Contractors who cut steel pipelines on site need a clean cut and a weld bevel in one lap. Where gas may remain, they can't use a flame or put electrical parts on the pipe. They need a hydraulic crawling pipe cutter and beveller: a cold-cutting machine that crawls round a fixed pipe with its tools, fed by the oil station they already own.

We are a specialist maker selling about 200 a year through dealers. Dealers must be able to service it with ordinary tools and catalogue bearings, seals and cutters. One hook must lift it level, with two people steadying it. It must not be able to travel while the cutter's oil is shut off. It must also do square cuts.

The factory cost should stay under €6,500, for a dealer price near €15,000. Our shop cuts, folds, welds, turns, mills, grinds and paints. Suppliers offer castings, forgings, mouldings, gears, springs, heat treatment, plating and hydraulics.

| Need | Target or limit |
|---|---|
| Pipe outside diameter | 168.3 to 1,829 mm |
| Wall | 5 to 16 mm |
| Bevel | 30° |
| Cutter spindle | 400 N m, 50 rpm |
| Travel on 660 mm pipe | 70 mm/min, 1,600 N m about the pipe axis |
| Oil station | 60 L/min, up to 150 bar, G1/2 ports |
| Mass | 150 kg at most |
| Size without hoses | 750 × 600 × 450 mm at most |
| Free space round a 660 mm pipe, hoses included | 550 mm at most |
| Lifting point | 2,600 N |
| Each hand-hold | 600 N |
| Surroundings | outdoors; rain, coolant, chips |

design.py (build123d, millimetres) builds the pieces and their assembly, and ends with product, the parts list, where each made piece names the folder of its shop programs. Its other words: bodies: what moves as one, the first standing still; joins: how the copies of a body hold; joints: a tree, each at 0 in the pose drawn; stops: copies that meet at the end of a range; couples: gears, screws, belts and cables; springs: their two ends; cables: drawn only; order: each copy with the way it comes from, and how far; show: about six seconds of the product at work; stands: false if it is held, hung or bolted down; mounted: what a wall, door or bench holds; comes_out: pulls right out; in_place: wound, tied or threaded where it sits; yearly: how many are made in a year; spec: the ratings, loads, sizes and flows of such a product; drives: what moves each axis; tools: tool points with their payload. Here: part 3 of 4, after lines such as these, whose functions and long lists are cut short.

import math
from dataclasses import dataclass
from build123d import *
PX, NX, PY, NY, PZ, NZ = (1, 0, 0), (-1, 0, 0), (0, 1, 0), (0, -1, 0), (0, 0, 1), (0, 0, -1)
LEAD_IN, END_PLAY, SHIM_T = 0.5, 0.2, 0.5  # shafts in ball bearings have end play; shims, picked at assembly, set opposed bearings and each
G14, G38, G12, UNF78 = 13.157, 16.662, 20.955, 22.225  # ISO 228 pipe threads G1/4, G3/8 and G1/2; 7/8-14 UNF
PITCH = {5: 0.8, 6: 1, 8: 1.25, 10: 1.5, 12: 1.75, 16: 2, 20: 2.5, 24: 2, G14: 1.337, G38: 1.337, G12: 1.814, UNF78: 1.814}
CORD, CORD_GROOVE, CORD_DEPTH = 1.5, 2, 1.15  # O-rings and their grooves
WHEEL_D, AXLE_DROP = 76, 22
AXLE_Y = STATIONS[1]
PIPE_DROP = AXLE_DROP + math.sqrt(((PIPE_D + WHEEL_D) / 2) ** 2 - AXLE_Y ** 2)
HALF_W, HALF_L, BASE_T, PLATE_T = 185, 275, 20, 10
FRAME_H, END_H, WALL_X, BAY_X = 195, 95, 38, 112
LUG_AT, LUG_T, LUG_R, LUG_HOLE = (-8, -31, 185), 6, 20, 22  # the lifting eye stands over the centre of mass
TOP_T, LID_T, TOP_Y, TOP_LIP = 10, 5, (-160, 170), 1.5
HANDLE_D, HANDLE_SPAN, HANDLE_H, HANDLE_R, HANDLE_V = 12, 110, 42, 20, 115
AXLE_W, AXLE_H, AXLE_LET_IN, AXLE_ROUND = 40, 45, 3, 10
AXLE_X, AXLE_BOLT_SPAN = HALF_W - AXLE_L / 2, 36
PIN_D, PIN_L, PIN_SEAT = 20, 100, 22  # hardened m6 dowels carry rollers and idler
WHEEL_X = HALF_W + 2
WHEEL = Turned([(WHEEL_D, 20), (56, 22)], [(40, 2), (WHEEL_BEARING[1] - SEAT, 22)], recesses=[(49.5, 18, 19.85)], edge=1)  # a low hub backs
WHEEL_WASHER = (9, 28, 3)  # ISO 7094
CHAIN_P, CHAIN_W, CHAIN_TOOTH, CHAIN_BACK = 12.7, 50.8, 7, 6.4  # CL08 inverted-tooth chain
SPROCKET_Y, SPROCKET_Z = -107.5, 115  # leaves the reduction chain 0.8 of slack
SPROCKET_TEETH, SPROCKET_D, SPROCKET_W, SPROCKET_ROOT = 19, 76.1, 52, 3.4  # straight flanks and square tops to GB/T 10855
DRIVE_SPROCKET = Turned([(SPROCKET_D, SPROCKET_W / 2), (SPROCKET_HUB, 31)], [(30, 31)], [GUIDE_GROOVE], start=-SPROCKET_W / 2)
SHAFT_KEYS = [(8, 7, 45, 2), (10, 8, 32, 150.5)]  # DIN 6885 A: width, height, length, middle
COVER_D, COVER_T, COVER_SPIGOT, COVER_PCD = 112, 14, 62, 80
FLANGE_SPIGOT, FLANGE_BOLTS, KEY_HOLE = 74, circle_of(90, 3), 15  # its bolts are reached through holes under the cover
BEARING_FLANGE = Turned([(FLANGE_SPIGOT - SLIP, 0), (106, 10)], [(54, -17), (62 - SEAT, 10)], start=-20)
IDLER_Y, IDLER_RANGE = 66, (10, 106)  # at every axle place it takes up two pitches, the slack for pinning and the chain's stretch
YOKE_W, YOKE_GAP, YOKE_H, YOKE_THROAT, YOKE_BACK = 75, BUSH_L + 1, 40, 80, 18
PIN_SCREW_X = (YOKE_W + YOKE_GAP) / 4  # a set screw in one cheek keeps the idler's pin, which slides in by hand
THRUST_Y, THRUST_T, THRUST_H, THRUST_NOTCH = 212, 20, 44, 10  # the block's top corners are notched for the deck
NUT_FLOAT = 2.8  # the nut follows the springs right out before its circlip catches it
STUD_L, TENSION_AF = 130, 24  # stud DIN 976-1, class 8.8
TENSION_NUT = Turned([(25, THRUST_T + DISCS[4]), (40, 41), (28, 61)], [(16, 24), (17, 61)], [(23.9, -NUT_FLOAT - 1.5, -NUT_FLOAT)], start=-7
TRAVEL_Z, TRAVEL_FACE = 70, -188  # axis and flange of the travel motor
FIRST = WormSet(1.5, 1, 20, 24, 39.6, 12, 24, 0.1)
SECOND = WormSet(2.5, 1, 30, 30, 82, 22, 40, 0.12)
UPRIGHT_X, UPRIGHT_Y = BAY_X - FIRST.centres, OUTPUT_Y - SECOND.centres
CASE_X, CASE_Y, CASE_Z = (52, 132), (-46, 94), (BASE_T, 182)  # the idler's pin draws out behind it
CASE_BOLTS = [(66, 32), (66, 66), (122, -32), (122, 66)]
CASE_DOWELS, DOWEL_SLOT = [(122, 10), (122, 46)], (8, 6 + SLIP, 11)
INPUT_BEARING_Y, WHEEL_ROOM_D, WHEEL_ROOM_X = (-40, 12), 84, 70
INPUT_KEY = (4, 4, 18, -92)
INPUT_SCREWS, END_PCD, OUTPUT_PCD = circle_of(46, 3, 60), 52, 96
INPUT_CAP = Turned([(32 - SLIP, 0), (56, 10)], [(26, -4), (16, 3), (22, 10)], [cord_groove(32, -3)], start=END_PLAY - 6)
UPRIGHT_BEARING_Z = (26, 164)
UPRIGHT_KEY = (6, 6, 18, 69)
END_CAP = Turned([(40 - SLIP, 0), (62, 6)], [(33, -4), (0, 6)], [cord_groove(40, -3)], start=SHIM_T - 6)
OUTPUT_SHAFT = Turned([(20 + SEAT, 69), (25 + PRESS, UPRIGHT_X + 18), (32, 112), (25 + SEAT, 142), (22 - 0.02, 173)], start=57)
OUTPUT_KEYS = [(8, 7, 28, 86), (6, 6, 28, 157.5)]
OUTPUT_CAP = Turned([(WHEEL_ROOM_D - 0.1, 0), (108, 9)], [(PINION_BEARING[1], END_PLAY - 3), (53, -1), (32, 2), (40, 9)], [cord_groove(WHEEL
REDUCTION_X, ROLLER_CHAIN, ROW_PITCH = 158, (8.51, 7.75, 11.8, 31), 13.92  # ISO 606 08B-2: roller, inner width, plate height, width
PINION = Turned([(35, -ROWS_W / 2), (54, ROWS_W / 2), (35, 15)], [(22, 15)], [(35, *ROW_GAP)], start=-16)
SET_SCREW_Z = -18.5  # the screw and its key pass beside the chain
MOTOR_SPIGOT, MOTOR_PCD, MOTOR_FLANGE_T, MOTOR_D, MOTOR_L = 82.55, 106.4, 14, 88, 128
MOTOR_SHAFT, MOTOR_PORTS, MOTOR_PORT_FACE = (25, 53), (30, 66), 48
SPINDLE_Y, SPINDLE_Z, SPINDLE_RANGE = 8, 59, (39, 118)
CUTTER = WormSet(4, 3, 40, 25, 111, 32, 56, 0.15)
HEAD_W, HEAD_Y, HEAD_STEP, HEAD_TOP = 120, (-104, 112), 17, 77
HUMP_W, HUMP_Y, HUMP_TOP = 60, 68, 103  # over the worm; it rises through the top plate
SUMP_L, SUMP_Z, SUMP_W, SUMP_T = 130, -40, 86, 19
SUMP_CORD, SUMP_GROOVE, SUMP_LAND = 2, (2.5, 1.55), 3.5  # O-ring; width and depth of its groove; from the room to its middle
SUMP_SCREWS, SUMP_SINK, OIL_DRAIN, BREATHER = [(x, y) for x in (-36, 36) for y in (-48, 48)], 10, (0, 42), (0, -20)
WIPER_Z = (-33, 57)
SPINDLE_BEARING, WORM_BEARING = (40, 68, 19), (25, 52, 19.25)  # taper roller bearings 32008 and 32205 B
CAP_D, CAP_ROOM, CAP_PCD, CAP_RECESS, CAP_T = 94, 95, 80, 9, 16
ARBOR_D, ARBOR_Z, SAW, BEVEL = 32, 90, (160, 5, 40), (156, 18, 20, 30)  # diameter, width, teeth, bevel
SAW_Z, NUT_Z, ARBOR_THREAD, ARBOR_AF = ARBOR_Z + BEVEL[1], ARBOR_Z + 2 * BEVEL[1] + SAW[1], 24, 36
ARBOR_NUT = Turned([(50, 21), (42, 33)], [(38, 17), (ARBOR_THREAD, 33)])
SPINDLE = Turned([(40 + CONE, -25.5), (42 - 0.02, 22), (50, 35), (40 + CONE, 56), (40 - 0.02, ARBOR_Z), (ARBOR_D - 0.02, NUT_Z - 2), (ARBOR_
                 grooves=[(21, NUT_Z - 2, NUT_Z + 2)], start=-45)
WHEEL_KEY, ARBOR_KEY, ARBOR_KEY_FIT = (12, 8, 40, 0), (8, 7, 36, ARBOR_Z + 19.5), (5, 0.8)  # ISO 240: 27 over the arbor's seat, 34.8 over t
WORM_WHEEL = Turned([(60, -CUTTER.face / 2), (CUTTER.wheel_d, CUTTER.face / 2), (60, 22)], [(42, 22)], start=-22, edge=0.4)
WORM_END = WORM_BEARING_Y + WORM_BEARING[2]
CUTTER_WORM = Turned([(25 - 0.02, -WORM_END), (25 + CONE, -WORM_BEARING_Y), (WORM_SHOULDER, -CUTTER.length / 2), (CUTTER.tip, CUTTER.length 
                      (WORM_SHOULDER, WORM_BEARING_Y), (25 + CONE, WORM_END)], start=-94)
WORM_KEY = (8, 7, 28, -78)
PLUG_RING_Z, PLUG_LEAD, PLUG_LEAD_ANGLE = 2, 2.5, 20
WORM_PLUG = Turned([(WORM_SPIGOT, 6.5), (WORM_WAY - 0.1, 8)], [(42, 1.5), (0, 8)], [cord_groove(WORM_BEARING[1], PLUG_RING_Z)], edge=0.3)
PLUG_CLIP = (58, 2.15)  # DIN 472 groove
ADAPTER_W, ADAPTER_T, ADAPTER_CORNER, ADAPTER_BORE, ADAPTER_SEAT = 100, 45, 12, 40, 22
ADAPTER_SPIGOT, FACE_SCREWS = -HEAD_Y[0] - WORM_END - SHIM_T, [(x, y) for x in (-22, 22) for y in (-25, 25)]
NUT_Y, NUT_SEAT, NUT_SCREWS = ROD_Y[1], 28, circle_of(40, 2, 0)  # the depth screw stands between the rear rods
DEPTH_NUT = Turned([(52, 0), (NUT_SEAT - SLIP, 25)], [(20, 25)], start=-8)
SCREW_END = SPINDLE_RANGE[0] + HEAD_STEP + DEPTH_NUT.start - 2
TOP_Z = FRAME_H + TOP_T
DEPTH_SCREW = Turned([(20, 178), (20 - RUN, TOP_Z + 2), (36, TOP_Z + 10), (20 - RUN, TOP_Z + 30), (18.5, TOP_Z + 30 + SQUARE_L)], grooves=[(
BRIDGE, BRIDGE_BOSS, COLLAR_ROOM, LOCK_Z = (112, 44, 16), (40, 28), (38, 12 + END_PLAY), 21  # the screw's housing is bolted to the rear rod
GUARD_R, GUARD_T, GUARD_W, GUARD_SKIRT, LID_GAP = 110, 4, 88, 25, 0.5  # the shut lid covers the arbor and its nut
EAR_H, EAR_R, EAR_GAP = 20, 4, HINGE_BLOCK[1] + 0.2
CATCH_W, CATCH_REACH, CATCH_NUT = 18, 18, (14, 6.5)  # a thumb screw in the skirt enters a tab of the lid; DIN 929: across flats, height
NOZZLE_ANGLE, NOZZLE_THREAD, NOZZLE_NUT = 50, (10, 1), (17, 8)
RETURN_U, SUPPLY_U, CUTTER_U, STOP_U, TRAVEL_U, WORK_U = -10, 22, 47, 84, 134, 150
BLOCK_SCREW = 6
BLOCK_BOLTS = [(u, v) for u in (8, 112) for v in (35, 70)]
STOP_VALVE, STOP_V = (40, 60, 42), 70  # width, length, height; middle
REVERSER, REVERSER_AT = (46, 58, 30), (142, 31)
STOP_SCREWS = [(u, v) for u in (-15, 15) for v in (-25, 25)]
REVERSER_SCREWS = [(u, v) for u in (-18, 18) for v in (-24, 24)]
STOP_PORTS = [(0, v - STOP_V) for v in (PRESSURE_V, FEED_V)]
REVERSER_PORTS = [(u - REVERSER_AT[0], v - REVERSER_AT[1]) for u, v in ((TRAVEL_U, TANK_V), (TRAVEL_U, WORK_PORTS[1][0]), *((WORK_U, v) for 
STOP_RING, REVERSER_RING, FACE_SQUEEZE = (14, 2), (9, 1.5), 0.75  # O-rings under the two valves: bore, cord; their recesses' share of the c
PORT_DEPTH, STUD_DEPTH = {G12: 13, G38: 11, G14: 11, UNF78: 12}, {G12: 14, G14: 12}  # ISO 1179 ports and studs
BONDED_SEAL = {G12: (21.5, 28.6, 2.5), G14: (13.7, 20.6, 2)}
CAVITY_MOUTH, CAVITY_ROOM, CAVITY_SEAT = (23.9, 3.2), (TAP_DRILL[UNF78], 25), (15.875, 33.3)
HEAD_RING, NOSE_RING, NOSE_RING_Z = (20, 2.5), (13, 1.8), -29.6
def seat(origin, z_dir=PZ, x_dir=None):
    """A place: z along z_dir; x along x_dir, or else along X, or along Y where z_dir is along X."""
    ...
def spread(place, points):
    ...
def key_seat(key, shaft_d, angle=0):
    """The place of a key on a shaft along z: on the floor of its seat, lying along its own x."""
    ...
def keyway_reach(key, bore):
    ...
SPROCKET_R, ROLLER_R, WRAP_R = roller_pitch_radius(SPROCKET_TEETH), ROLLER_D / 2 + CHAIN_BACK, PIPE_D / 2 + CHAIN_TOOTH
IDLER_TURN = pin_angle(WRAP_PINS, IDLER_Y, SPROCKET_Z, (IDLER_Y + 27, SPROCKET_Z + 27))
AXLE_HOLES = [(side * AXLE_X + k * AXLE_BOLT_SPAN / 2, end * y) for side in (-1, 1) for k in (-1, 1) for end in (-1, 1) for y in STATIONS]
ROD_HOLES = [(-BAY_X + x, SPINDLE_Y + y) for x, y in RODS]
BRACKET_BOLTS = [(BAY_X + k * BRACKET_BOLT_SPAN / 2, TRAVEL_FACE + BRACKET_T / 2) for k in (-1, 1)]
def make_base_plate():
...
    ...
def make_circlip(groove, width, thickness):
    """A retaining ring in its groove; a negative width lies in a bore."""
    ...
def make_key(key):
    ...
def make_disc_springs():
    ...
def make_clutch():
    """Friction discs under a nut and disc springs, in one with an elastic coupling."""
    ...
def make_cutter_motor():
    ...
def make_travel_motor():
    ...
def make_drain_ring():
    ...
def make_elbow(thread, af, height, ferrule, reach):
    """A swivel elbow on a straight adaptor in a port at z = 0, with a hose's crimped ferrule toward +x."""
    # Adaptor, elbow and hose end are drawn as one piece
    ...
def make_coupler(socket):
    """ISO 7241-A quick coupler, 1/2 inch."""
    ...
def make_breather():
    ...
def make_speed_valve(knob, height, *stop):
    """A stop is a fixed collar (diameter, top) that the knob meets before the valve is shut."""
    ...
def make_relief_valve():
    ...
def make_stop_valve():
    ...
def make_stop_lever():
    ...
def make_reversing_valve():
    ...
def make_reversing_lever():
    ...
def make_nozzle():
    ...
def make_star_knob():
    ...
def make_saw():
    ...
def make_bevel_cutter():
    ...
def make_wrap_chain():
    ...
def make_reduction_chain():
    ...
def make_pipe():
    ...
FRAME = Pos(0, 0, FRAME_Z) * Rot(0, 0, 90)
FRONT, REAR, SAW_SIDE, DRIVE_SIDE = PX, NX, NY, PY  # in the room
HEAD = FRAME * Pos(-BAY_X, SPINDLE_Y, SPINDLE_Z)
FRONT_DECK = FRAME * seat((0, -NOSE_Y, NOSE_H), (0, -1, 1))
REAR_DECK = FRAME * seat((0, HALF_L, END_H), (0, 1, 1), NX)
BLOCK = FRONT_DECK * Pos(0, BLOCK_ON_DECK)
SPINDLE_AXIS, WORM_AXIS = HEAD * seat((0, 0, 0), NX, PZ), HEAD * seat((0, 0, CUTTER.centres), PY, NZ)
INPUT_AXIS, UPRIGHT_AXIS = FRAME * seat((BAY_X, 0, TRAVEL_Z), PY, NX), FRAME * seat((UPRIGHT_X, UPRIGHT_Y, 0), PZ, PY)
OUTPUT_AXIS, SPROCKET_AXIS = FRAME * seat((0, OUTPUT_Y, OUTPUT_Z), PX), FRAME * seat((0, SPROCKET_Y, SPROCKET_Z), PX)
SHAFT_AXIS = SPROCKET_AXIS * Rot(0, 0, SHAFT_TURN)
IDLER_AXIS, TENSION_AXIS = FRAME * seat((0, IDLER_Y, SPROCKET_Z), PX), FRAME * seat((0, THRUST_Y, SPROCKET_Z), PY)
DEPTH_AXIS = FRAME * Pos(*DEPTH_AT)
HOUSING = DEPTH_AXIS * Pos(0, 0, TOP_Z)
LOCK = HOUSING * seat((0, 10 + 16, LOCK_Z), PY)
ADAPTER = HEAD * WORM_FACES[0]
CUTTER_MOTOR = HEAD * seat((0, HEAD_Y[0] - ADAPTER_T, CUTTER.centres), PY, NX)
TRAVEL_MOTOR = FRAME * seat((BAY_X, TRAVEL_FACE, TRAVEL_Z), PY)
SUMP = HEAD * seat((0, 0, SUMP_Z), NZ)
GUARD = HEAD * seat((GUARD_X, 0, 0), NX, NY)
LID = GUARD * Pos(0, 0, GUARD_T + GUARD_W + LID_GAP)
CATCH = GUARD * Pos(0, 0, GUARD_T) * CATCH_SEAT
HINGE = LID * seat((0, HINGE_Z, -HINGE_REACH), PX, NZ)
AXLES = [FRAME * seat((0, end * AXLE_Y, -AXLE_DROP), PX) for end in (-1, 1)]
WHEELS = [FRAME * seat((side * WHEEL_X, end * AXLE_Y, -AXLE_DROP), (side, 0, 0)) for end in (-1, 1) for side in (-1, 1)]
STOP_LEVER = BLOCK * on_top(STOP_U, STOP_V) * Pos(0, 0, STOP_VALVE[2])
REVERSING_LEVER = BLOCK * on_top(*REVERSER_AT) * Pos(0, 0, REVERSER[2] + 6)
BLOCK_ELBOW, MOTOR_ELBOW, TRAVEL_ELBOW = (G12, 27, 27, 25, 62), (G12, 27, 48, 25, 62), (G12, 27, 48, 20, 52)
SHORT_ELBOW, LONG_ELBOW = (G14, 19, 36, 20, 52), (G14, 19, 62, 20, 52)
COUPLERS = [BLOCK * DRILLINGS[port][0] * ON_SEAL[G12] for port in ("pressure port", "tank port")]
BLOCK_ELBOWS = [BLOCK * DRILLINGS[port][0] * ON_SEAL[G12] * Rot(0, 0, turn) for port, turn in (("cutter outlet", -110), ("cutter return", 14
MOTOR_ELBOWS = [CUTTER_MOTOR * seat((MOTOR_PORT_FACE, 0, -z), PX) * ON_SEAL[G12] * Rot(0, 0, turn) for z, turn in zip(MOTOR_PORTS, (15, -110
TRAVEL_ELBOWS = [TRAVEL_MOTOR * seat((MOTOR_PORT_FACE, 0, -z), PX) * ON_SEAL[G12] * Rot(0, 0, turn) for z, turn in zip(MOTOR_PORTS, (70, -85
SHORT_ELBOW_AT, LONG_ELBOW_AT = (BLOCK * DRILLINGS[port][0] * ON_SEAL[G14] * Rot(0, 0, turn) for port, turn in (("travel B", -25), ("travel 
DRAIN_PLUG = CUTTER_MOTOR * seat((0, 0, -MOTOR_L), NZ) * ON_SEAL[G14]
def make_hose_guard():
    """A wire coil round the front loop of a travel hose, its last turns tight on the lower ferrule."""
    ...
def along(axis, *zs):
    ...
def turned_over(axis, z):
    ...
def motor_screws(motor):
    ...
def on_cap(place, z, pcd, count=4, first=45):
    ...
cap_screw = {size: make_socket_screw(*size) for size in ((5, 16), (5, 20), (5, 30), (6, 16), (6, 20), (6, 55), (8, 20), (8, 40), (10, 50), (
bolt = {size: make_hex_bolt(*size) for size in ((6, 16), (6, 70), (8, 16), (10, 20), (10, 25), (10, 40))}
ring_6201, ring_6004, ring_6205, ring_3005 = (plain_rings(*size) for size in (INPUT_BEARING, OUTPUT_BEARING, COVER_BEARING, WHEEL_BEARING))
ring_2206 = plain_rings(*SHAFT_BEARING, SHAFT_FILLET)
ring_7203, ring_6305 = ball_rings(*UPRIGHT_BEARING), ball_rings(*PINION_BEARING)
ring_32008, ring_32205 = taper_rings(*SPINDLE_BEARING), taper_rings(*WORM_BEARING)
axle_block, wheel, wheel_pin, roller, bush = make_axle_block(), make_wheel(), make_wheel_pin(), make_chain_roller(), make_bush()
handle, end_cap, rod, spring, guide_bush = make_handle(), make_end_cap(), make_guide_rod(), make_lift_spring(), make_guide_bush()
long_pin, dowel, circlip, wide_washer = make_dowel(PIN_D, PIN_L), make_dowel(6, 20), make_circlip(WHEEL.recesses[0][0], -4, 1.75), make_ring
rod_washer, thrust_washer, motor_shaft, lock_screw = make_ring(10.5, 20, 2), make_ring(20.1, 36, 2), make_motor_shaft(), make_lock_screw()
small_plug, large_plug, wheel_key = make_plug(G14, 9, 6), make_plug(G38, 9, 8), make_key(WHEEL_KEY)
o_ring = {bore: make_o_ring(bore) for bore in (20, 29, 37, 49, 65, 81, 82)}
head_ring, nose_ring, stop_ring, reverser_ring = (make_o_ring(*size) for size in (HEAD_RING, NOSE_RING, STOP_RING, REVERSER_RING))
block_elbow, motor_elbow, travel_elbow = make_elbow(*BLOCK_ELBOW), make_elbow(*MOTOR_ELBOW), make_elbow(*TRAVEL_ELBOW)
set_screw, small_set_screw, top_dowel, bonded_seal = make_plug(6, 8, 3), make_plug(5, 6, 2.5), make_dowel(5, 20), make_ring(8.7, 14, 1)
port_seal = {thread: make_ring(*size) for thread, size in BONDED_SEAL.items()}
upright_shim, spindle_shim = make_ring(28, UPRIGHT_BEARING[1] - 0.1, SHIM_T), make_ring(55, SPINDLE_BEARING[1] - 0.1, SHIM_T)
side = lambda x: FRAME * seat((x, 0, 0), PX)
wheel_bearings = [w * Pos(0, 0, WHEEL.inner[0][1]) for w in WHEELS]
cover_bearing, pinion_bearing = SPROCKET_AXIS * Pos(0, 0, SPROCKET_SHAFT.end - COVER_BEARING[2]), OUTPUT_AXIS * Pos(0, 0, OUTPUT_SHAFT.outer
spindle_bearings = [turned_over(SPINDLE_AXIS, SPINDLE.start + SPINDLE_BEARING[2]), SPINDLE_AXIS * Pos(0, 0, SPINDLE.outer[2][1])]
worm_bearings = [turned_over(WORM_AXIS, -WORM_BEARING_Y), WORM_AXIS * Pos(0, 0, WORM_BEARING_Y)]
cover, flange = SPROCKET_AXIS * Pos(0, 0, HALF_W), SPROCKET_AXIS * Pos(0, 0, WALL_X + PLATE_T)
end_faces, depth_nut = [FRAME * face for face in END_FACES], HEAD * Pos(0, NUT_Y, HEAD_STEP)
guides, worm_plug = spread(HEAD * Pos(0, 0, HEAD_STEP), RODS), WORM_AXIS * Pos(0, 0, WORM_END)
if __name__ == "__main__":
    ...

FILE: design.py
    rod_tops = spread(FRAME * Pos(0, 0, TOP_Z), ROD_HOLES[:2]) + spread(FRAME * Pos(0, 0, TOP_Z + BRIDGE[2]), ROD_HOLES[2:])
    stop_valve, reverser = BLOCK * on_top(STOP_U, STOP_V), BLOCK * on_top(*REVERSER_AT)
    assembly = Compound(children=[
        FRAME * seat((0, 0, -PIPE_DROP), PX) * make_pipe(),  # Pipe-1
        side(0) * make_wrap_chain(),  # Wrap chain-1
        FRAME * make_base_plate(),  # Base plate-1
        side(-HALF_W) * make_cutter_side_plate(),  # Cutter side plate-1
        side(-HALF_W) * make_cutter_cheek(),  # Cutter cheek-1
        side(HALF_W - PLATE_T) * make_drive_side_plate(),  # Drive side plate-1
        side(-WALL_X - PLATE_T) * make_cutter_wall(),  # Cutter wall-1
        side(WALL_X) * make_drive_wall(),  # Drive wall-1
        FRONT_DECK * make_front_deck(),  # Front deck-1
        REAR_DECK * make_rear_deck(),  # Rear deck-1
        *[REAR_DECK * Pos(k * BAY_X, HANDLE_V) * handle for k in (-1, 1)],  # Handle
        TENSION_AXIS * make_thrust_block(),  # Thrust block-1
        FRAME * seat(LUG_AT, NY) * Pos(0, 0, -LUG_T / 2) * make_lifting_lug(),  # Lifting lug-1
        FRAME * Pos(0, 0, FRAME_H) * make_top_plate(),  # Top plate-1
        *[p * top_dowel for p in spread(FRAME * Pos(0, 0, FRAME_H - 11), TOP_DOWELS)],  # Top dowel
        FRAME * Pos(0, 0, FRAME_H) * make_drive_cover(),  # Drive cover-1
        *[p * cap_screw[5, 20] for p in spread(FRAME * Pos(0, 0, TOP_Z), top_screws(-1))],  # Top plate screw
        *[p * cap_screw[5, 16] for p in spread(FRAME * Pos(0, 0, FRAME_H + LID_T), top_screws(1))],  # Drive cover screw
        *[FRAME * Pos(k * AXLE_X, end * AXLE_Y, -AXLE_DROP) * axle_block for end in (-1, 1) for k in (-1, 1)],  # Axle block
        *[FRAME * seat((x, y, AXLE_LET_IN - AXLE_H + 11), NZ) * cap_screw[10, 50] for x, y in AXLE_HOLES if abs(y) == AXLE_Y],  # Axle screw
        *[axis * Pos(0, 0, -PIN_L / 2) * long_pin for axis in AXLES],  # Axle pin
        IDLER_AXIS * Pos(0, 0, -PIN_L / 2) * make_idler_pin(),  # Idler pin-1
        *[axis * roller for axis in AXLES],  # Chain roller
        *[axis * bush for axis in (*AXLES, IDLER_AXIS)],  # Bush
        *[w * Pos(0, 0, HALF_W - WHEEL_X) * wheel_pin for w in WHEELS],  # Wheel pin
        *[w * wheel for w in WHEELS],  # Wheel
        *[p * ring_3005[0] for p in wheel_bearings],  # 3005 inner ring
        *[p * ring_3005[1] for p in wheel_bearings],  # 3005 outer ring
        *[w * Pos(0, 0, WHEEL.recesses[0][1] + 0.05) * circlip for w in WHEELS],  # Circlip
        *[w * Pos(0, 0, WHEEL.recesses[0][1]) * wide_washer for w in WHEELS],  # Wide washer
        *[w * Pos(0, 0, WHEEL.recesses[0][1] + WHEEL_WASHER[2]) * bolt[8, 16] for w in WHEELS],  # End bolt
        FRAME * Pos(0, IDLER_Y, SPROCKET_Z) * make_yoke(),  # Yoke-1
        IDLER_AXIS * Rot(0, 0, IDLER_TURN) * make_idler_sprocket(),  # Idler sprocket-1
        FRAME * seat((0, IDLER_Y + YOKE_THROAT + STUD_L, SPROCKET_Z), PY) * make_tension_stud(),  # Tension stud-1
        FRAME * Pos(0, IDLER_Y + YOKE_THROAT + YOKE_BACK / 2, SPROCKET_Z + 16) * set_screw,  # Set screw-2
        *[p * small_set_screw for p in (FRAME * Pos(PIN_SCREW_X, IDLER_Y, SPROCKET_Z + PIN_D / 2 + 6), OUTPUT_AXIS * seat((0, -PINION.inner[0][0] / 2 - 6, REDUCTION_X), NY))],  # Small set screw
        TENSION_AXIS * Pos(0, 0, THRUST_T) * make_disc_springs(),  # Disc springs-1
        TENSION_AXIS * make_tension_nut(),  # Tension nut-1
        TENSION_AXIS * Pos(0, 0, -NUT_FLOAT - 1.3) * make_circlip(TENSION_NUT.grooves[0][0], 3, 1.2),  # Nut circlip-1
        SHAFT_AXIS * make_sprocket_shaft(),  # Sprocket shaft-1
        SHAFT_AXIS * make_drive_sprocket(),  # Drive sprocket-1
        SHAFT_AXIS * key_seat(SHAFT_KEYS[0], 30) * make_key(SHAFT_KEYS[0]),  # Sprocket key-1
        turned_over(SHAFT_AXIS, DRIVE_SPROCKET.start) * make_ring(11, 34, 3),  # Sprocket washer-1
        turned_over(SHAFT_AXIS, DRIVE_SPROCKET.start - 3) * bolt[10, 20],  # Sprocket bolt with thread lock-1
        SHAFT_AXIS * Pos(0, 0, REDUCTION_X) * make_chain_wheel(),  # Chain wheel-1
        SHAFT_AXIS * key_seat(SHAFT_KEYS[1], 35) * make_key(SHAFT_KEYS[1]),  # Chain wheel key-1
        SHAFT_AXIS * seat((keyway_reach(SHAFT_KEYS[1], 35) + 7.8, 0, REDUCTION_X + SET_SCREW_Z), PX) * set_screw,  # Set screw-1
        flange * make_bearing_flange(),  # Bearing flange-1
        *[p * cap_screw[8, 20] for p in spread(flange * Pos(0, 0, BEARING_FLANGE.end), FLANGE_BOLTS)],  # Flange bolt
        SPROCKET_AXIS * Pos(0, 0, DRIVE_SPROCKET.end) * ring_2206[0],  # 2206 inner ring-1
        SPROCKET_AXIS * Pos(0, 0, DRIVE_SPROCKET.end) * ring_2206[1],  # 2206 outer ring-1
        cover_bearing * ring_6205[0],  # 6205 inner ring-1
        cover_bearing * ring_6205[1],  # 6205 outer ring-1
        cover * make_bearing_cover(),  # Bearing cover-1
        *[p * cap_screw[8, 20] for p in on_cap(cover, COVER_T - 4, COVER_PCD, 6, 15)],  # Cover screw
        side(REDUCTION_X) * make_reduction_chain(),  # Reduction chain-1
        FRAME * make_travel_case(),  # Travel case-1
        *[FRAME * seat((x, y, 12), NZ) * cap_screw[8, 20] for x, y in CASE_BOLTS + BRACKET_BOLTS],  # Base screw
        *[p * dowel for p in spread(FRAME * Pos(0, 0, BASE_T - 10), CASE_DOWELS)],  # Case dowel
        INPUT_AXIS * make_input_worm(),  # Input worm-1
        INPUT_AXIS * key_seat(INPUT_KEY, 12) * make_key(INPUT_KEY),  # Input key-1
        *[p * ring_6201[0] for p in along(INPUT_AXIS, *INPUT_BEARING_Y)],  # 6201 inner ring
        *[p * ring_6201[1] for p in along(INPUT_AXIS, *INPUT_BEARING_Y)],  # 6201 outer ring
        FRAME * INPUT_FACE * make_input_cap(),  # Input cap-1
        FRAME * INPUT_FACE * Pos(0, 0, -3) * o_ring[29],  # Input cap O-ring-1
        FRAME * INPUT_FACE * Pos(0, 0, 3) * make_lip_seal(12, 22, 7),  # Input seal-1
        *[p * cap_screw[5, 16] for p in spread(FRAME * INPUT_FACE * Pos(0, 0, INPUT_CAP.end), INPUT_SCREWS)],  # Input cap screw
        UPRIGHT_AXIS * make_upright_worm(),  # Upright worm-1
        *[p * ring_7203[0] for p in along(UPRIGHT_AXIS, *UPRIGHT_BEARING_Z)],  # 7203 inner ring
        *[p * ring_7203[1] for p in along(UPRIGHT_AXIS, *UPRIGHT_BEARING_Z)],  # 7203 outer ring
        *[face * Pos(0, 0, END_CAP.start - SHIM_T) * upright_shim for face in end_faces],  # Upright shim
        UPRIGHT_AXIS * Pos(0, 0, TRAVEL_Z) * make_first_worm_wheel(),  # First worm wheel-1
        UPRIGHT_AXIS * key_seat(UPRIGHT_KEY, 20) * make_key(UPRIGHT_KEY),  # Short key-1
        *[face * end_cap for face in end_faces],  # End cap
        *[face * Pos(0, 0, -3) * o_ring[37] for face in end_faces],  # End cap O-ring
        *[p * cap_screw[5, 16] for face in end_faces for p in on_cap(face, END_CAP.end, END_PCD)],  # End cap screw
        OUTPUT_AXIS * make_output_shaft(),  # Output shaft-1
        OUTPUT_AXIS * Pos(0, 0, UPRIGHT_X) * make_second_worm_wheel(),  # Second worm wheel-1
        OUTPUT_AXIS * key_seat(OUTPUT_KEYS[0], 25) * make_key(OUTPUT_KEYS[0]),  # Output key-1
        OUTPUT_AXIS * Pos(0, 0, OUTPUT_SHAFT.start) * ring_6004[0],  # 6004 inner ring-1
        OUTPUT_AXIS * Pos(0, 0, OUTPUT_SHAFT.start) * ring_6004[1],  # 6004 outer ring-1
        pinion_bearing * ring_6305[0],  # 6305 inner ring-1
        pinion_bearing * ring_6305[1],  # 6305 outer ring-1
        OUTPUT_AXIS * key_seat(OUTPUT_KEYS[1], 22) * make_key(OUTPUT_KEYS[1]),  # Pinion key-1
        FRAME * OUTPUT_FACE * make_output_cap(),  # Output cap-1
        FRAME * OUTPUT_FACE * Pos(0, 0, -5) * o_ring[81],  # Output cap O-ring-1
        FRAME * OUTPUT_FACE * Pos(0, 0, 2) * make_lip_seal(25, 40, 7),  # Output seal-1
        *[p * cap_screw[6, 16] for p in on_cap(FRAME * OUTPUT_FACE, OUTPUT_CAP.end - 6, OUTPUT_PCD)],  # Output cap screw
        OUTPUT_AXIS * Pos(0, 0, REDUCTION_X) * make_chain_pinion(),  # Chain pinion-1
        *[p * small_plug for p in (FRAME * Pos(*TRAVEL_FILLER, CASE_Z[1]), SUMP * Pos(*OIL_DRAIN, SUMP_T), BLOCK * DRILLINGS["travel crossing"][0])],  # Small plug
        INPUT_AXIS * make_clutch(),  # Overload clutch-1
        FRAME * seat((BAY_X, TRAVEL_FACE, TRAVEL_Z), NY) * make_motor_bracket(),  # Motor bracket-1
        TRAVEL_MOTOR * make_travel_motor(),  # Travel motor-1
        INPUT_AXIS * Pos(0, 0, TRAVEL_FACE) * motor_shaft,  # Travel motor shaft-1
        turned_over(TRAVEL_MOTOR, -MOTOR_L) * small_plug,  # Small plug-4
        *[p * cap_screw[12, 30] for motor in (TRAVEL_MOTOR, CUTTER_MOTOR) for p in motor_screws(motor)],  # Motor screw
        HEAD * make_head_case(),  # Head case-1
        SUMP * Pos(0, 0, -SUMP_GROOVE[1] / 2) * make_sump_o_ring(),  # Sump O-ring-1
        SUMP * make_sump_plate(),  # Sump plate-1
        *[p * cap_screw[5, 20] for p in spread(SUMP * Pos(0, 0, SUMP_T - SUMP_SINK), SUMP_SCREWS)],  # Sump screw
        HEAD * Pos(*BREATHER, HUMP_TOP) * make_breather(),  # Breather-1
        *[p * guide_bush for p in guides],  # Guide bush
        *[p * Pos(0, 0, z) * o_ring[20] for p in guides for z in WIPER_Z],  # Wiper
        WORM_AXIS * make_cutter_worm(),  # Cutter worm-1
        WORM_AXIS * key_seat(WORM_KEY, 25) * make_key(WORM_KEY),  # Worm key-1
        *[p * ring_32205[0] for p in worm_bearings],  # 32205 cone
        *[p * ring_32205[1] for p in worm_bearings],  # 32205 cup
        WORM_AXIS * make_coupling(),  # Coupling-1
        WORM_AXIS * seat((-CUTTER_WORM.outer[0][0] / 2 - 6, 0, WORM_KEY[3]), NX) * make_plug(6, 6, 3),  # Coupling screw-1
        ADAPTER * make_motor_adapter(),  # Motor adapter-1
        *[p * bonded_seal for p in spread(ADAPTER * Pos(0, 0, ADAPTER_SEAT), FACE_SCREWS)],  # Bonded seal
        *[p * cap_screw[8, 40] for p in spread(ADAPTER * Pos(0, 0, ADAPTER_SEAT + 1), FACE_SCREWS)],  # Adapter screw
        *[p * o_ring[49] for p in (ADAPTER * Pos(0, 0, -3), worm_plug * Pos(0, 0, PLUG_RING_Z))],  # Worm O-ring
        CUTTER_MOTOR * make_cutter_motor(),  # Cutter motor-1
        WORM_AXIS * Pos(0, 0, HEAD_Y[0] - ADAPTER_T) * motor_shaft,  # Cutter motor shaft-1
        CUTTER_MOTOR * Pos(0, 0, CORD_GROOVE / 2) * o_ring[82],  # Motor O-ring-1
        DRAIN_PLUG * make_drain_ring(),  # Drain plug-1
        turned_over(WORM_AXIS, -WORM_END) * make_ring(42, WORM_BEARING[1] - 0.1, SHIM_T),  # Worm shim-1
        worm_plug * make_worm_plug(),  # Worm plug-1
        worm_plug * Pos(0, 0, WORM_PLUG.end + 0.05) * make_circlip(PLUG_CLIP[0], -5, 2),  # Plug circlip-1
        depth_nut * make_depth_nut(),  # Depth nut-1
        *[p * cap_screw[6, 20] for p in spread(turned_over(depth_nut, DEPTH_NUT.start), NUT_SCREWS)],  # Depth nut screw
        SPINDLE_AXIS * make_spindle(),  # Spindle-1
        SPINDLE_AXIS * make_cutter_worm_wheel(),  # Cutter worm wheel-1
        *[SPINDLE_AXIS * key_seat(WHEEL_KEY, 42, angle) * wheel_key for angle in (0, 180)],  # Wheel key
        turned_over(SPINDLE_AXIS, WORM_WHEEL.start) * make_spindle_spacer(),  # Spindle spacer-1
        *[p * ring_32008[0] for p in spindle_bearings],  # 32008 cone
        *[p * ring_32008[1] for p in spindle_bearings],  # 32008 cup
        *[p * Pos(0, 0, SPINDLE_BEARING[2]) * spindle_shim for p in spindle_bearings],  # Spindle shim
        HEAD * REAR_FACE * make_rear_cap(),  # Rear cap-1
        HEAD * FRONT_FACE * make_front_cap(),  # Front cap-1
        *[HEAD * face * Pos(0, 0, -3) * o_ring[65] for face in (REAR_FACE, FRONT_FACE)],  # Spindle O-ring
        HEAD * FRONT_FACE * Pos(0, 0, CAP_T - 8) * make_lip_seal(40, 55, 8),  # Spindle seal-1
        *[p * cap_screw[6, 16] for p in on_cap(HEAD * REAR_FACE, CAP_RECESS - 6, CAP_PCD)],  # Rear cap screw
        *[p * cap_screw[6, 20] for p in on_cap(HEAD * FRONT_FACE, CAP_T - 7, CAP_PCD)],  # Front cap screw
        SPINDLE_AXIS * key_seat(ARBOR_KEY, ARBOR_D) * make_key(ARBOR_KEY),  # Arbor key-1
        SPINDLE_AXIS * Pos(0, 0, ARBOR_Z) * make_bevel_cutter(),  # Bevel cutter-1
        SPINDLE_AXIS * Pos(0, 0, SAW_Z) * make_saw(),  # Saw-1
        SPINDLE_AXIS * Pos(0, 0, SAW_Z + SAW[1]) * make_arbor_collar(),  # Arbor collar-1
        SPINDLE_AXIS * Pos(0, 0, NUT_Z) * make_arbor_nut(),  # Arbor nut-1
        GUARD * make_guard_back(),  # Guard back-1
        GUARD * Pos(0, 0, GUARD_T) * make_guard_band(),  # Guard band-1
        HINGE * make_hinge_block(),  # Hinge block-1
        LID * make_guard_lid(),  # Guard lid-1
        HINGE * Pos(0, 0, EAR_GAP / 2 + GUARD_T) * bolt[6, 70],  # Hinge bolt-1
        turned_over(HINGE, -EAR_GAP / 2 - GUARD_T) * make_star_knob(),  # Star knob-1
        *[p * bolt[6, 16] for p in spread(HEAD * FRONT_FACE * Pos(0, 0, CAP_T + GUARD_T), GUARD_SCREWS)],  # Guard bolt
        GUARD * Pos(0, 0, GUARD_T) * NOZZLE_SEAT * make_nut(NOZZLE_THREAD[0], *NOZZLE_NUT),  # Weld nut-1
        CATCH * make_nut(8, *CATCH_NUT),  # Catch nut-1
        GUARD * Pos(0, 0, GUARD_T) * NOZZLE_SEAT * Pos(0, 0, NOZZLE_NUT[1]) * make_nozzle(),  # Coolant nozzle-1
        *[p * rod for p in spread(FRAME, ROD_HOLES)],  # Guide rod
        *[p * spring for p in spread(FRAME * Pos(0, 0, BASE_T), ROD_HOLES)],  # Lift spring
        *[p * rod_washer for p in rod_tops],  # Rod washer
        *[p * Pos(0, 0, 2) * bolt[10, 25] for p in rod_tops[:2]],  # Rod bolt
        DEPTH_AXIS * make_depth_screw(),  # Depth screw-1
        *[p * thrust_washer for p in along(DEPTH_AXIS, TOP_Z, DEPTH_SCREW.outer[2][1])],  # Thrust washer
        HOUSING * make_screw_housing(),  # Screw housing-1
        *[p * Pos(0, 0, 2) * bolt[10, 40] for p in rod_tops[2:]],  # Housing screw
        *[p * lock_screw for p in (LOCK, CATCH * Pos(0, 0, CATCH_NUT[1]))],  # Lock screw
        BLOCK * make_valve_block(),  # Valve block-1
        *[BLOCK * on_top(u, v) * Pos(0, 0, -11) * cap_screw[BLOCK_SCREW, 55] for u, v in BLOCK_BOLTS],  # Valve block screw
        *[BLOCK * mouth * large_plug for mouth, thread, _, _ in DRILLINGS.values() if thread == G38],  # Large plug
        stop_valve * make_stop_valve(),  # Cutter valve-1
        *[p * stop_ring for p in spread(stop_valve * Pos(0, 0, FACE_SQUEEZE * STOP_RING[1] / 2), STOP_PORTS)],  # Cutter valve O-ring
        STOP_LEVER * make_stop_lever(),  # Cutter valve lever-1
        reverser * make_reversing_valve(),  # Reversing valve-1
        *[p * reverser_ring for p in spread(reverser * Pos(0, 0, FACE_SQUEEZE * REVERSER_RING[1] / 2), REVERSER_PORTS)],  # Reversing valve O-ring
        REVERSING_LEVER * make_reversing_lever(),  # Reversing lever-1
        *[p * Pos(0, 0, 22) * cap_screw[5, 30] for p in spread(stop_valve, STOP_SCREWS) + spread(reverser, REVERSER_SCREWS)],  # Valve screw
        BLOCK * DRILLINGS["cutter speed"][0] * make_speed_valve(28, 38, (24, 12.5)),  # Cutter speed valve-1
        BLOCK * DRILLINGS["travel speed"][0] * make_speed_valve(46, 40),  # Travel speed valve-1
        BLOCK * DRILLINGS["cutter relief"][0] * make_relief_valve(),  # Relief valve-1
        *[BLOCK * mouth * Pos(0, 0, -CAVITY_MOUTH[1] / 2) * head_ring for mouth in CAVITIES],  # Cartridge O-ring
        *[BLOCK * mouth * Pos(0, 0, NOSE_RING_Z) * nose_ring for mouth in CAVITIES],  # Nose O-ring
        *[turned_over(p, 0) * port_seal[G12] for p in COUPLERS + BLOCK_ELBOWS + TRAVEL_ELBOWS + MOTOR_ELBOWS],  # Large port seal
        *[turned_over(p, 0) * port_seal[G14] for p in (SHORT_ELBOW_AT, LONG_ELBOW_AT, DRAIN_PLUG)],  # Small port seal
        COUPLERS[0] * make_coupler(True),  # Pressure coupler-1
        COUPLERS[1] * make_coupler(False),  # Return coupler-1
        *[p * block_elbow for p in BLOCK_ELBOWS],  # Block elbow
        *[p * motor_elbow for p in MOTOR_ELBOWS],  # Cutter motor elbow
        *[p * travel_elbow for p in TRAVEL_ELBOWS],  # Travel motor elbow
        SHORT_ELBOW_AT * make_elbow(*SHORT_ELBOW),  # Short elbow-1
        LONG_ELBOW_AT * make_elbow(*LONG_ELBOW),  # Long elbow-1
        Pos(0, 0, 0) * make_hose_guard(),  # Hose guard-1
    ])


def point(place, *local):
    return [round(v, 3) for v in (place * Pos(*(local or (0, 0, 0)))).position]


def way(place, local=PZ, length=1):
    return [round(v * length, 4) for v in Vector(point(place, *local)) - Vector(point(place))]


def copies(name, count, first=1):
    return [f"{name}-{k}" for k in range(first, first + count)]


def one(*names):
    return [f"{name}-1" for name in names]


def rings(size, k=1):
    return [f"{size} {half}-{k}" for half in (("cone", "cup") if size > 10000 else ("inner ring", "outer ring"))]


def made(name, material, finish, **more):
    return {name: {"folder": name.lower().replace(" ", "_"), "material": material, "finish": finish, **more}}

def bought(what, finish="zinc steel", material="steel C45", **more):
    return {"bought": what, "finish": finish, "material": material, **more}


def thread(d, start, end, male=True, pitch=None):
    return {"male": male, "d": d, "pitch": pitch or PITCH[d], "from": start, "to": end}


def stud_thread(d, length):
    return [thread(d, [0, 0, 0], [0, 0, -length])]


def motor_threads():
    return [*(thread(G12, [MOTOR_PORT_FACE, 0, -z], [MOTOR_PORT_FACE - 16, 0, -z], False) for z in MOTOR_PORTS), thread(G14, [0, 0, -MOTOR_L], [0, 0, 14 - MOTOR_L], False)]


def parallel_key(key):
    return bought("parallel key DIN 6885 A {}x{}x{}".format(*key), "steel")


def elbow(what, size):
    return bought(f"swivel elbow {what} on a straight adaptor, with hose end, 25 MPa", threads=stud_thread(size[0], STUD_DEPTH[size[0]]))


def wheel_for(pair, **more):
    return bought(f"throated worm wheel DIN 3975, module {pair.module}, {pair.teeth} teeth, for a right-hand {pair.starts}-start worm of {pair.worm_d}, "
                  "centrifugally cast CuSn12Ni, bored and keywayed", "bronze", BRONZE, **more)


def cartridge_valve(what, *finish, grams):
    return bought(f"{what}, SAE 10 cartridge, 25 MPa", *finish, grams=grams, threads=[thread(UNF78, [0, 0, -CAVITY_MOUTH[1]], [0, 0, -11.5])])


def hinge(name, on, place, axis=None, **more):
    return {"name": name, "type": "hinge", "on": on, "moves": name, "at": point(place), "axis": axis or way(place), **more}


def put(names, side=PZ, travel=80, **more):
    return {"put": [names] if isinstance(names, str) else names, "from": list(side), "travel": travel, **more}


def led(names, *path):
    return {"put": [names] if isinstance(names, str) else names, "path": [way(FRAME, move) for move in path]}


def group(name, first, *steps):
    return {"group": name, "steps": [{"put": [first]}, *steps]}


def cap_group(name, cap_copy, o_ring_copy, inward, *steps, travel=30):
    return group(name, cap_copy, put(o_ring_copy, inward, travel), *steps)


def hose(size, line, bodies):
    bore, d, least = size
    places = [k / (len(bodies) - 1) for k in range(len(bodies))]
    return {"bought": f"hydraulic hose SAE 100R17 DN{bore}, 21 MPa, least bend radius {least} mm, {round(line.length, -1):.0f} mm between the ferrules",
            "d": d, "finish": "#4a4636 rubber", "through": [[body, *([round(v, 3) for v in p] for p in (line @ t, line % t))] for body, t in zip(bodies, places)]}


RED, YELLOW, ZINC, BLACK, BRONZE = "#a3242f paint", "#e39a14 paint", "zinc steel", "blackened steel", "phosphor bronze"
S235, C45, ALLOY, CASED, ALUMINIUM = "mild steel S235", "steel C45", "alloy steel 42CrMo4", "case-hardening steel 16MnCr5", "aluminium 6061-T6"
RACES = "bearing steel 100Cr6"
FRAME_PLATES = ["Base plate", "Cutter side plate", "Cutter cheek", "Drive side plate", "Cutter wall", "Drive wall", "Front deck", "Rear deck", "Handle", "Thrust block", "Lifting lug"]
CUTTER_MOTOR_IS = "orbital hydraulic motor BMR-80, 80 cm3, 160 N m at 14 MPa, 750 rpm, SAE A flange"
TRAVEL_MOTOR_IS = "orbital hydraulic motor BMP-50, 50 cm3, 90 N m at 14 MPa, 800 rpm, SAE A flange"
STOP_VALVE_IS, REVERSER_IS = "manifold ball valve DN12, 31.5 MPa, 60 L/min", "rotary 4/3 directional valve with detents, 21 MPa, 25 L/min"
SCREWS = {"ISO4762 M5x16": ["Input cap screw", "End cap screw", "Drive cover screw"], "ISO4762 M5x20": ["Top plate screw", "Sump screw"], "ISO4762 M5x30": ["Valve screw"],
          "ISO4762 M6x16": ["Output cap screw", "Rear cap screw"], "ISO4762 M6x20": ["Depth nut screw", "Front cap screw"], "ISO4762 M6x55": ["Valve block screw"],
          "ISO4762 M8x20": ["Base screw", "Flange bolt"], "ISO4762 M8x40": ["Adapter screw"], "ISO4762 M10x50": ["Axle screw"], "ISO4762 M12x30": ["Motor screw"],
          "ISO4026 M5x6": ["Small set screw"], "ISO4026 M6x6": ["Coupling screw"], "ISO4026 M6x8": ["Set screw"], f"ROD M16x{STUD_L}": ["Tension stud"],
          "ISO4017 M6x16": ["Guard bolt"], "ISO4017 M6x70": ["Hinge bolt"], "ISO4017 M8x16": ["End bolt"], "ISO4017 M10x20": ["Sprocket bolt with thread lock"],
          "ISO4017 M10x25": ["Rod bolt"], "ISO4017 M10x40": ["Housing screw"], "ISO7089 M10": ["Rod washer"], "ISO2338 6x20": ["Case dowel"], "ISO2338 5x20": ["Top dowel"],
          "ORING 20x1.5": ["Wiper"], "ORING 29x1.5": ["Input cap O-ring"], "ORING 37x1.5": ["End cap O-ring"], "ORING 49x1.5": ["Worm O-ring"],
          "ORING 65x1.5": ["Spindle O-ring"], "ORING 82x1.5": ["Motor O-ring"], "ORING 81x1.5": ["Output cap O-ring"],
          **{"ORING {}x{}".format(*size): [f"{name} O-ring"] for name, size in (("Cartridge", HEAD_RING), ("Nose", NOSE_RING), ("Cutter valve", STOP_RING), ("Reversing valve", REVERSER_RING))},
          **{f"BEARING {size}": [f"{size} inner ring", f"{size} outer ring"] for size in (6004, 6201)}}
SPROCKET_RATIO = -math.tau * WRAP_R / (SPROCKET_TEETH * CHAIN_P)
PLUNGE = [z - SPINDLE_Z for z in SPINDLE_RANGE]
TAKE_UP = [y - IDLER_Y for y in IDLER_RANGE]
SLOPE_OUT, SLOPE_IN, SLOPE_UP = way(BLOCK), way(BLOCK, NZ), way(BLOCK, PY)
OUTWARD = [SAW_SIDE, DRIVE_SIDE, SAW_SIDE, DRIVE_SIDE]

product = {
    "name": "Hydraulic crawling pipe cutter and beveller",
    "yearly": 200,
    "pieces": {
        **{name: entry for plate in FRAME_PLATES for name, entry in made(plate, S235, RED).items()},
        **made("Top plate", S235, RED), **made("Drive cover", ALUMINIUM, RED), **made("Bearing cover", S235, RED),
        **made("Axle block", S235, ZINC), **made("Wheel", C45, BLACK), **made("Wheel pin", ALLOY, BLACK),
        **made("Chain roller", C45, BLACK), **made("Bush", BRONZE, "bronze"), **made("Guide bush", BRONZE, "bronze"),
        **made("Yoke", C45, BLACK), **made("Idler sprocket", C45, BLACK), **made("Tension nut", C45, BLACK),
        **made("Sprocket shaft", ALLOY, "steel"), **made("Drive sprocket", C45, BLACK), **made("Bearing flange", ALUMINIUM, "aluminium"),
        **made("Chain wheel", C45, BLACK), **made("Chain pinion", C45, BLACK),
        **made("Travel case", ALUMINIUM, "black aluminium"), **made("Motor bracket", ALUMINIUM, "black aluminium"),
        **made("Input worm", CASED, "steel"), **made("Upright worm", CASED, "steel"), **made("Output shaft", ALLOY, "steel"),
        **made("Input cap", ALUMINIUM, "aluminium"), **made("End cap", ALUMINIUM, "aluminium"), **made("Output cap", ALUMINIUM, "aluminium"),
        **made("Head case", ALUMINIUM, "black aluminium"), **made("Sump plate", ALUMINIUM, "black aluminium"),
        **made("Cutter worm", CASED, "steel"), **made("Coupling", C45, "steel"),
        **made("Spindle", ALLOY, "steel", threads=[thread(ARBOR_THREAD, [0, 0, SPINDLE.grooves[0][2]], [0, 0, SPINDLE.end])]),
        **made("Arbor nut", ALLOY, BLACK, threads=[thread(ARBOR_THREAD, [0, 0, ARBOR_NUT.inner[0][1]], [0, 0, ARBOR_NUT.end], False)]),
        **made("Spindle spacer", C45, "steel"), **made("Arbor collar", C45, BLACK),
        **made("Front cap", ALUMINIUM, "black aluminium"), **made("Rear cap", ALUMINIUM, "black aluminium"),
        **made("Motor adapter", ALUMINIUM, "black aluminium"), **made("Worm plug", C45, BLACK),
        **made("Depth nut", BRONZE, "bronze", threads=[thread(20, [0, 0, DEPTH_NUT.start], [0, 0, DEPTH_NUT.end], False)]),
        **made("Depth screw", C45, BLACK, threads=[thread(20, [0, 0, SCREW_END], [0, 0, DEPTH_SCREW.grooves[0][1]])]),
        **made("Screw housing", C45, BLACK), **made("Guide rod", "hardened shaft steel", "chrome"), **made("Lift spring", "spring steel", BLACK),
        **made("Guard back", S235, YELLOW), **made("Guard band", S235, YELLOW), **made("Guard lid", S235, YELLOW), **made("Hinge block", S235, YELLOW),
        **made("Valve block", "aluminium 6061-T6", "#4b463c aluminium"),
        **{name: {"bought": size} for size, names in SCREWS.items() for name in names},
        "Cover screw": {"bought": "ISO4762 M8x20", "finish": ZINC},
        "Hose guard": bought("spring hose guard, 1.6 mm wire, for DN10 hose", "steel", "stainless steel 304", flexible=True),
        "Pipe": bought("steel pipe 660 x 12 on its saddle, the work", "#d9a10a paint", S235, prop=True),
        # Each chain is drawn as one piece, without its joining pins, and so is the stack of disc springs
        "Wrap chain": bought("silent chain CL08, 12.7 mm pitch, 50.8 mm wide, in pinned sections", BLACK, grams=7200),
        "Reduction chain": bought("duplex roller chain 08B-2, 12.7 mm pitch, 42 links, riveted endless, 31 kN breaking", BLACK, grams=720),
        "First worm wheel": wheel_for(FIRST), "Second worm wheel": wheel_for(SECOND), "Cutter worm wheel": wheel_for(CUTTER),
        "Axle pin": bought("hardened dowel pin ISO 8734 20x100", "steel", RACES),
        "Idler pin": bought("hardened dowel pin ISO 8735 20x100, tapped M10", "steel", RACES),
        **{f"7203 {half} ring": bought("angular contact ball bearing 7203 B, 17x40x12", "steel", RACES, grams=grams) for half, grams in (("inner", 25), ("outer", 40))},
        **{f"6305 {half} ring": bought("ball bearing 6305-2RS, 25x62x17", "steel", RACES, grams=grams) for half, grams in (("inner", 80), ("outer", 150))},
        **{f"3005 {half} ring": bought("double-row angular contact ball bearing 3005-2RS, 25x47x16", "steel", RACES, grams=grams) for half, grams in (("inner", 35), ("outer", 65))},
        **{f"6205 {half} ring": bought("ball bearing 6205-2RS, 25x52x15", "steel", RACES, grams=grams) for half, grams in (("inner", 45), ("outer", 85))},
        **{f"2206 {half} ring": bought("sealed spherical roller bearing BS2-2206-2RS, 30x62x25", "steel", RACES, grams=grams) for half, grams in (("inner", 150), ("outer", 190))},
        **{f"32008 {half}": bought("taper roller bearing 32008, 40x68x19", "steel", RACES, grams=grams) for half, grams in (("cone", 180), ("cup", 90))},
        **{f"32205 {half}": bought("taper roller bearing 32205 B, 25x52x19.25", "steel", RACES, grams=grams) for half, grams in (("cone", 120), ("cup", 70))},
        "Circlip": bought("circlip DIN 472 47x1.75", BLACK, "spring steel", flexible=True),
        "Plug circlip": bought("circlip DIN 472 55x2", BLACK, "spring steel", flexible=True),
        "Nut circlip": bought("circlip DIN 471 25x1.2", BLACK, "spring steel", flexible=True),
        "Wide washer": bought("washer ISO 7094 M8"), "Sprocket washer": bought("washer ISO 7094 M10"),
        "Bonded seal": bought("bonded sealing washer M8, 8.7x14x1", material=S235),
        **{f"{name} port seal": bought("self-centring bonded sealing washer {}, {}x{}x{}".format(size, *BONDED_SEAL[d]), material=S235) for name, size, d in (("Large", "G1/2", G12), ("Small", "G1/4", G14))},
        **{f"{name} shim": bought(f"shim pack DIN 988 {size}x0.5", "steel", "steel DC01") for name, size in (("Worm", "42x52"), ("Spindle", "55x68"), ("Upright", "28x40"))},
        "Sump O-ring": bought("O-ring FKM of 2 mm cord, 330 long", "black rubber", "rubber FKM"),
        "Breather": bought("filler with pressure-relief breather R1/4, opens at 0.3 bar", "brass", "brass C360", threads=stud_thread(G14, 7.5)),
        "Catch nut": bought("weld nut DIN 929 M8", YELLOW, S235, threads=[thread(8, [0, 0, CATCH_NUT[1]], [0, 0, 0], False)]),
        "Weld nut": bought("weld nut DIN 929 M10x1", YELLOW, S235, threads=[thread(NOZZLE_THREAD[0], [0, 0, NOZZLE_NUT[1]], [0, 0, 0], False, NOZZLE_THREAD[1])]),
        "Thrust washer": bought("sintered bronze thrust washer 20x36x2", "bronze", "sintered bronze"),
        "Disc springs": bought("stack of 4 disc springs DIN 2093 50x25.4x3, 10 kN", BLACK, "spring steel"),
        "Sprocket key": parallel_key(SHAFT_KEYS[0]), "Chain wheel key": parallel_key(SHAFT_KEYS[1]), "Input key": parallel_key(INPUT_KEY),
        "Short key": parallel_key(UPRIGHT_KEY), "Output key": parallel_key(OUTPUT_KEYS[0]), "Pinion key": parallel_key(OUTPUT_KEYS[1]), "Worm key": parallel_key(WORM_KEY),
        "Wheel key": parallel_key(WHEEL_KEY), "Arbor key": parallel_key(ARBOR_KEY),
        **{f"{name} seal": bought(f"shaft seal DIN 3760 {size}", "black rubber", "rubber NBR") for name, size in (("Input", "12x22x7"), ("Output", "25x40x7"))},
        "Spindle seal": bought("shaft seal DIN 3760 40x55x8 FKM", "black rubber", "rubber FKM"),
        "Overload clutch": bought("friction overload clutch with elastic coupling, 0.5 to 3 N m, with two locking screws, bores 25 and 12", "steel", grams=750),
        "Cutter motor": bought(CUTTER_MOTOR_IS, "black paint", "cast iron", grams=6400, threads=motor_threads()),
        "Cutter motor shaft": bought(CUTTER_MOTOR_IS, "steel", grams=500),
        "Travel motor": bought(TRAVEL_MOTOR_IS, "#54565a paint", "cast iron", grams=5100, threads=motor_threads()),
        "Travel motor shaft": bought(TRAVEL_MOTOR_IS, "steel", grams=500),
        "Drain plug": bought("flanged drain plug G1/4", threads=stud_thread(G14, STUD_DEPTH[G14])),
        "Small plug": bought("socket plug DIN 906 R1/4", threads=stud_thread(G14, 9)), "Large plug": bought("socket plug DIN 906 R3/8", threads=stud_thread(G38, 9)),
        "Saw": bought("HSS slitting saw 160x5x32, 40 teeth, keyway to ISO 240", "steel", "tool steel O1"),
        "Bevel cutter": bought("HSS single-angle cutter 156x18x32 for a 30 degree bevel, inboard hand, keyway to ISO 240", "steel", "tool steel O1"),
        "Star knob": bought("star knob M6", "black plastic", "PA6", threads=[thread(6, [0, 0, 0], [0, 0, 14], False)]),
        "Lock screw": bought("knurled thumb screw M8x16", BLACK, threads=stud_thread(8, 16)),
        "Coolant nozzle": bought("coolant nozzle M10x1 with 8 mm hose tail", "brass", "brass C360", threads=[thread(NOZZLE_THREAD[0], [0, 0, 0], [0, 0, -11], pitch=NOZZLE_THREAD[1])]),
        "Cutter valve": bought(STOP_VALVE_IS, grams=650), "Cutter valve lever": bought(STOP_VALVE_IS, grams=60),
        "Reversing valve": bought(REVERSER_IS, "#39485e paint", "cast iron", grams=600), "Reversing lever": bought(REVERSER_IS, "#2c3442 paint", grams=120),
        "Cutter speed valve": cartridge_valve("flow control valve, 40 L/min, with a fixed collar under its knob that stops it at 28 L/min", BLACK, grams=200),
        "Travel speed valve": cartridge_valve("flow control valve, 25 L/min", "#3c5474 paint", grams=260),
        "Relief valve": cartridge_valve("pressure relief valve, 60 L/min, set and sealed at 7 MPa", grams=170),
        "Pressure coupler": bought("quick coupler socket ISO 7241-A 1/2, G1/2, 25 MPa", threads=stud_thread(G12, STUD_DEPTH[G12])),
        "Return coupler": bought("quick coupler plug ISO 7241-A 1/2, G1/2, 25 MPa", threads=stud_thread(G12, STUD_DEPTH[G12])),
        "Block elbow": elbow("G1/2 DN12", BLOCK_ELBOW), "Cutter motor elbow": elbow("G1/2 DN12, long,", MOTOR_ELBOW),
        "Travel motor elbow": elbow("G1/2 DN10, long,", TRAVEL_ELBOW), "Short elbow": elbow("G1/4 DN10", SHORT_ELBOW), "Long elbow": elbow("G1/4 DN10, long,", LONG_ELBOW),
    },
    "bodies": {
        "pipe": ["Pipe-1"],
        "trolley": [
            *one(*FRAME_PLATES, "Wrap chain", "Top plate", "Drive cover", "Disc springs", "Bearing flange", "2206 outer ring", "6205 outer ring", "Bearing cover", "Reduction chain",
                 "Travel case", "Input cap", "Input cap O-ring", "Input seal", "6004 outer ring", "6305 outer ring", "Output cap", "Output cap O-ring", "Output seal", "Motor bracket",
                 "Travel motor", "Screw housing", "Valve block", "Cutter valve", "Reversing valve", "Cutter speed valve", "Travel speed valve", "Relief valve", "Pressure coupler",
                 "Return coupler", "Short elbow", "Long elbow", "Hose guard", "Small plug"), "Handle-2", "Small plug-3", "Small plug-4",
            *(copy for name, count in {
                "Top plate screw": 8, "Top dowel": 2, "Drive cover screw": 8, "Axle block": 4, "Axle screw": 8, "Axle pin": 2, "Wheel pin": 4, "3005 inner ring": 4, "Wide washer": 4,
                "End bolt": 4, "Flange bolt": 3, "Cover screw": 6, "Base screw": 6, "Case dowel": 2, "6201 outer ring": 2, "7203 outer ring": 2, "Upright shim": 2, "Input cap screw": 3,
                "End cap": 2, "End cap O-ring": 2, "End cap screw": 8, "Output cap screw": 4, "Motor screw": 2, "Guide rod": 4, "Lift spring": 4, "Rod washer": 4,
                "Rod bolt": 2, "Thrust washer": 2, "Housing screw": 2, "Valve block screw": 4, "Large plug": 5, "Valve screw": 8, "Block elbow": 2,
                "Travel motor elbow": 2, "Cutter valve O-ring": 2, "Reversing valve O-ring": 4, "Cartridge O-ring": 3, "Nose O-ring": 3, "Large port seal": 6,
                "Small port seal": 2}.items() for copy in copies(name, count))],
        "head": [
            *one("Head case", "Sump O-ring", "Sump plate", "Breather", "Worm shim", "Worm plug", "Plug circlip", "Motor adapter", "Cutter motor", "Motor O-ring", "Drain plug", "Depth nut",
                 "Rear cap", "Front cap", "Spindle seal", "Guard back", "Guard band", "Hinge block", "Hinge bolt", "Star knob", "Weld nut", "Catch nut", "Coolant nozzle"),
            "Small plug-2", "Small port seal-3", *copies("Large port seal", 2, 7), *copies("Motor screw", 2, 3),
            *(copy for name, count in {
                "Guide bush": 4, "Wiper": 8, "Sump screw": 4, "32205 cup": 2, "32008 cup": 2, "Spindle shim": 2, "Adapter screw": 4, "Bonded seal": 4, "Worm O-ring": 2, "Depth nut screw": 2,
                "Spindle O-ring": 2, "Rear cap screw": 4, "Front cap screw": 4, "Guard bolt": 3, "Cutter motor elbow": 2}.items() for copy in copies(name, count))],
        "spindle": [*one("Spindle", "Cutter worm wheel", "Spindle spacer", "Arbor key", "Bevel cutter", "Saw", "Arbor collar", "Arbor nut"),
                    *copies("Wheel key", 2), *copies("32008 cone", 2)],
        "cutter worm": [*one("Cutter worm", "Worm key", "Coupling", "Coupling screw", "Cutter motor shaft"), *copies("32205 cone", 2)],
        "depth screw": ["Depth screw-1"], "depth lock": ["Lock screw-1"], "guard lid": ["Guard lid-1"], "lid catch": ["Lock screw-2"],
        "drive sprocket": one("Sprocket shaft", "Drive sprocket", "Sprocket key", "Sprocket washer", "Sprocket bolt with thread lock", "Chain wheel", "Chain wheel key", "Set screw",
                              "2206 inner ring", "6205 inner ring"),
        "output shaft": [*one("Output shaft", "Second worm wheel", "Output key", "6004 inner ring", "6305 inner ring", "Chain pinion", "Pinion key"), "Small set screw-2"],
        "upright worm": [*one("Upright worm", "First worm wheel", "Short key"), *copies("7203 inner ring", 2)],
        "input worm": [*one("Input worm", "Input key", "Overload clutch", "Travel motor shaft"), *copies("6201 inner ring", 2)],
        "yoke": [*one("Yoke", "Tension stud", "Idler pin", "Small set screw"), "Set screw-2"], "idler": ["Idler sprocket-1", "Bush-3"], "tension nut": one("Tension nut", "Nut circlip"),
        **{f"wheel {k}": [f"Wheel-{k}", f"3005 outer ring-{k}", f"Circlip-{k}"] for k in (1, 2, 3, 4)},
        **{f"roller {k}": [f"Chain roller-{k}", f"Bush-{k}"] for k in (1, 2)},
        "cutter valve": ["Cutter valve lever-1"], "reversing valve": ["Reversing lever-1"],
    },
    # Fixing screws go in with medium thread lock, taper plugs with sealant. Both gearcases are filled with ISO 460 polyglycol oil; bushes and screws are greased.
    "joins": [
        # fillet welds, MAG
        *([f"{a}-1", f"{b}-1", "weld"] for a, others in {
            "Base plate": ["Cutter wall", "Drive wall", "Cutter side plate", "Cutter cheek", "Drive side plate"],
            "Thrust block": ["Cutter wall", "Drive wall"], "Lifting lug": ["Cutter wall", "Drive wall"],
            "Front deck": ["Cutter wall", "Drive wall", "Drive side plate"], "Rear deck": ["Cutter wall", "Drive wall", "Cutter side plate", "Drive side plate", "Handle"],
            "Guard band": ["Guard back", "Hinge block", "Weld nut", "Catch nut"]}.items() for b in others),
        ["Rear deck-1", "Handle-2", "weld"], ["Hose guard-1", "Travel motor elbow-2", "tie"],
        *([a, b, "press"] for a, b in [
            *((f"Wheel pin-{k}", f"Axle block-{k}") for k in (1, 2, 3, 4)), *((f"Axle pin-{(k + 1) // 2}", f"Axle block-{k}") for k in (1, 2, 3, 4)),
            *((f"3005 outer ring-{k}", f"Wheel-{k}") for k in (1, 2, 3, 4)), *((f"Guide bush-{k}", "Head case-1") for k in (1, 2, 3, 4)),
            ("Bush-1", "Chain roller-1"), ("Bush-2", "Chain roller-2"), ("Bush-3", "Idler sprocket-1"),
            *((f"Case dowel-{k}", "Base plate-1") for k in (1, 2)), ("Top dowel-1", "Cutter wall-1"), ("Top dowel-2", "Cutter side plate-1"),
            ("6201 inner ring-1", "Input worm-1"), *((f"7203 inner ring-{k}", "Upright worm-1") for k in (1, 2)),
            *((f"32205 cone-{k}", "Cutter worm-1") for k in (1, 2)), *((f"32008 cone-{k}", "Spindle-1") for k in (1, 2)),
            ("6004 inner ring-1", "Output shaft-1"), ("6305 inner ring-1", "Output shaft-1"), ("6205 inner ring-1", "Sprocket shaft-1"),
            ("2206 inner ring-1", "Sprocket shaft-1"), ("First worm wheel-1", "Upright worm-1"), ("Second worm wheel-1", "Output shaft-1"),
            ("2206 outer ring-1", "Bearing flange-1"), ("Input seal-1", "Input cap-1"), ("Output seal-1", "Output cap-1"), ("Spindle seal-1", "Front cap-1")]),
    ],
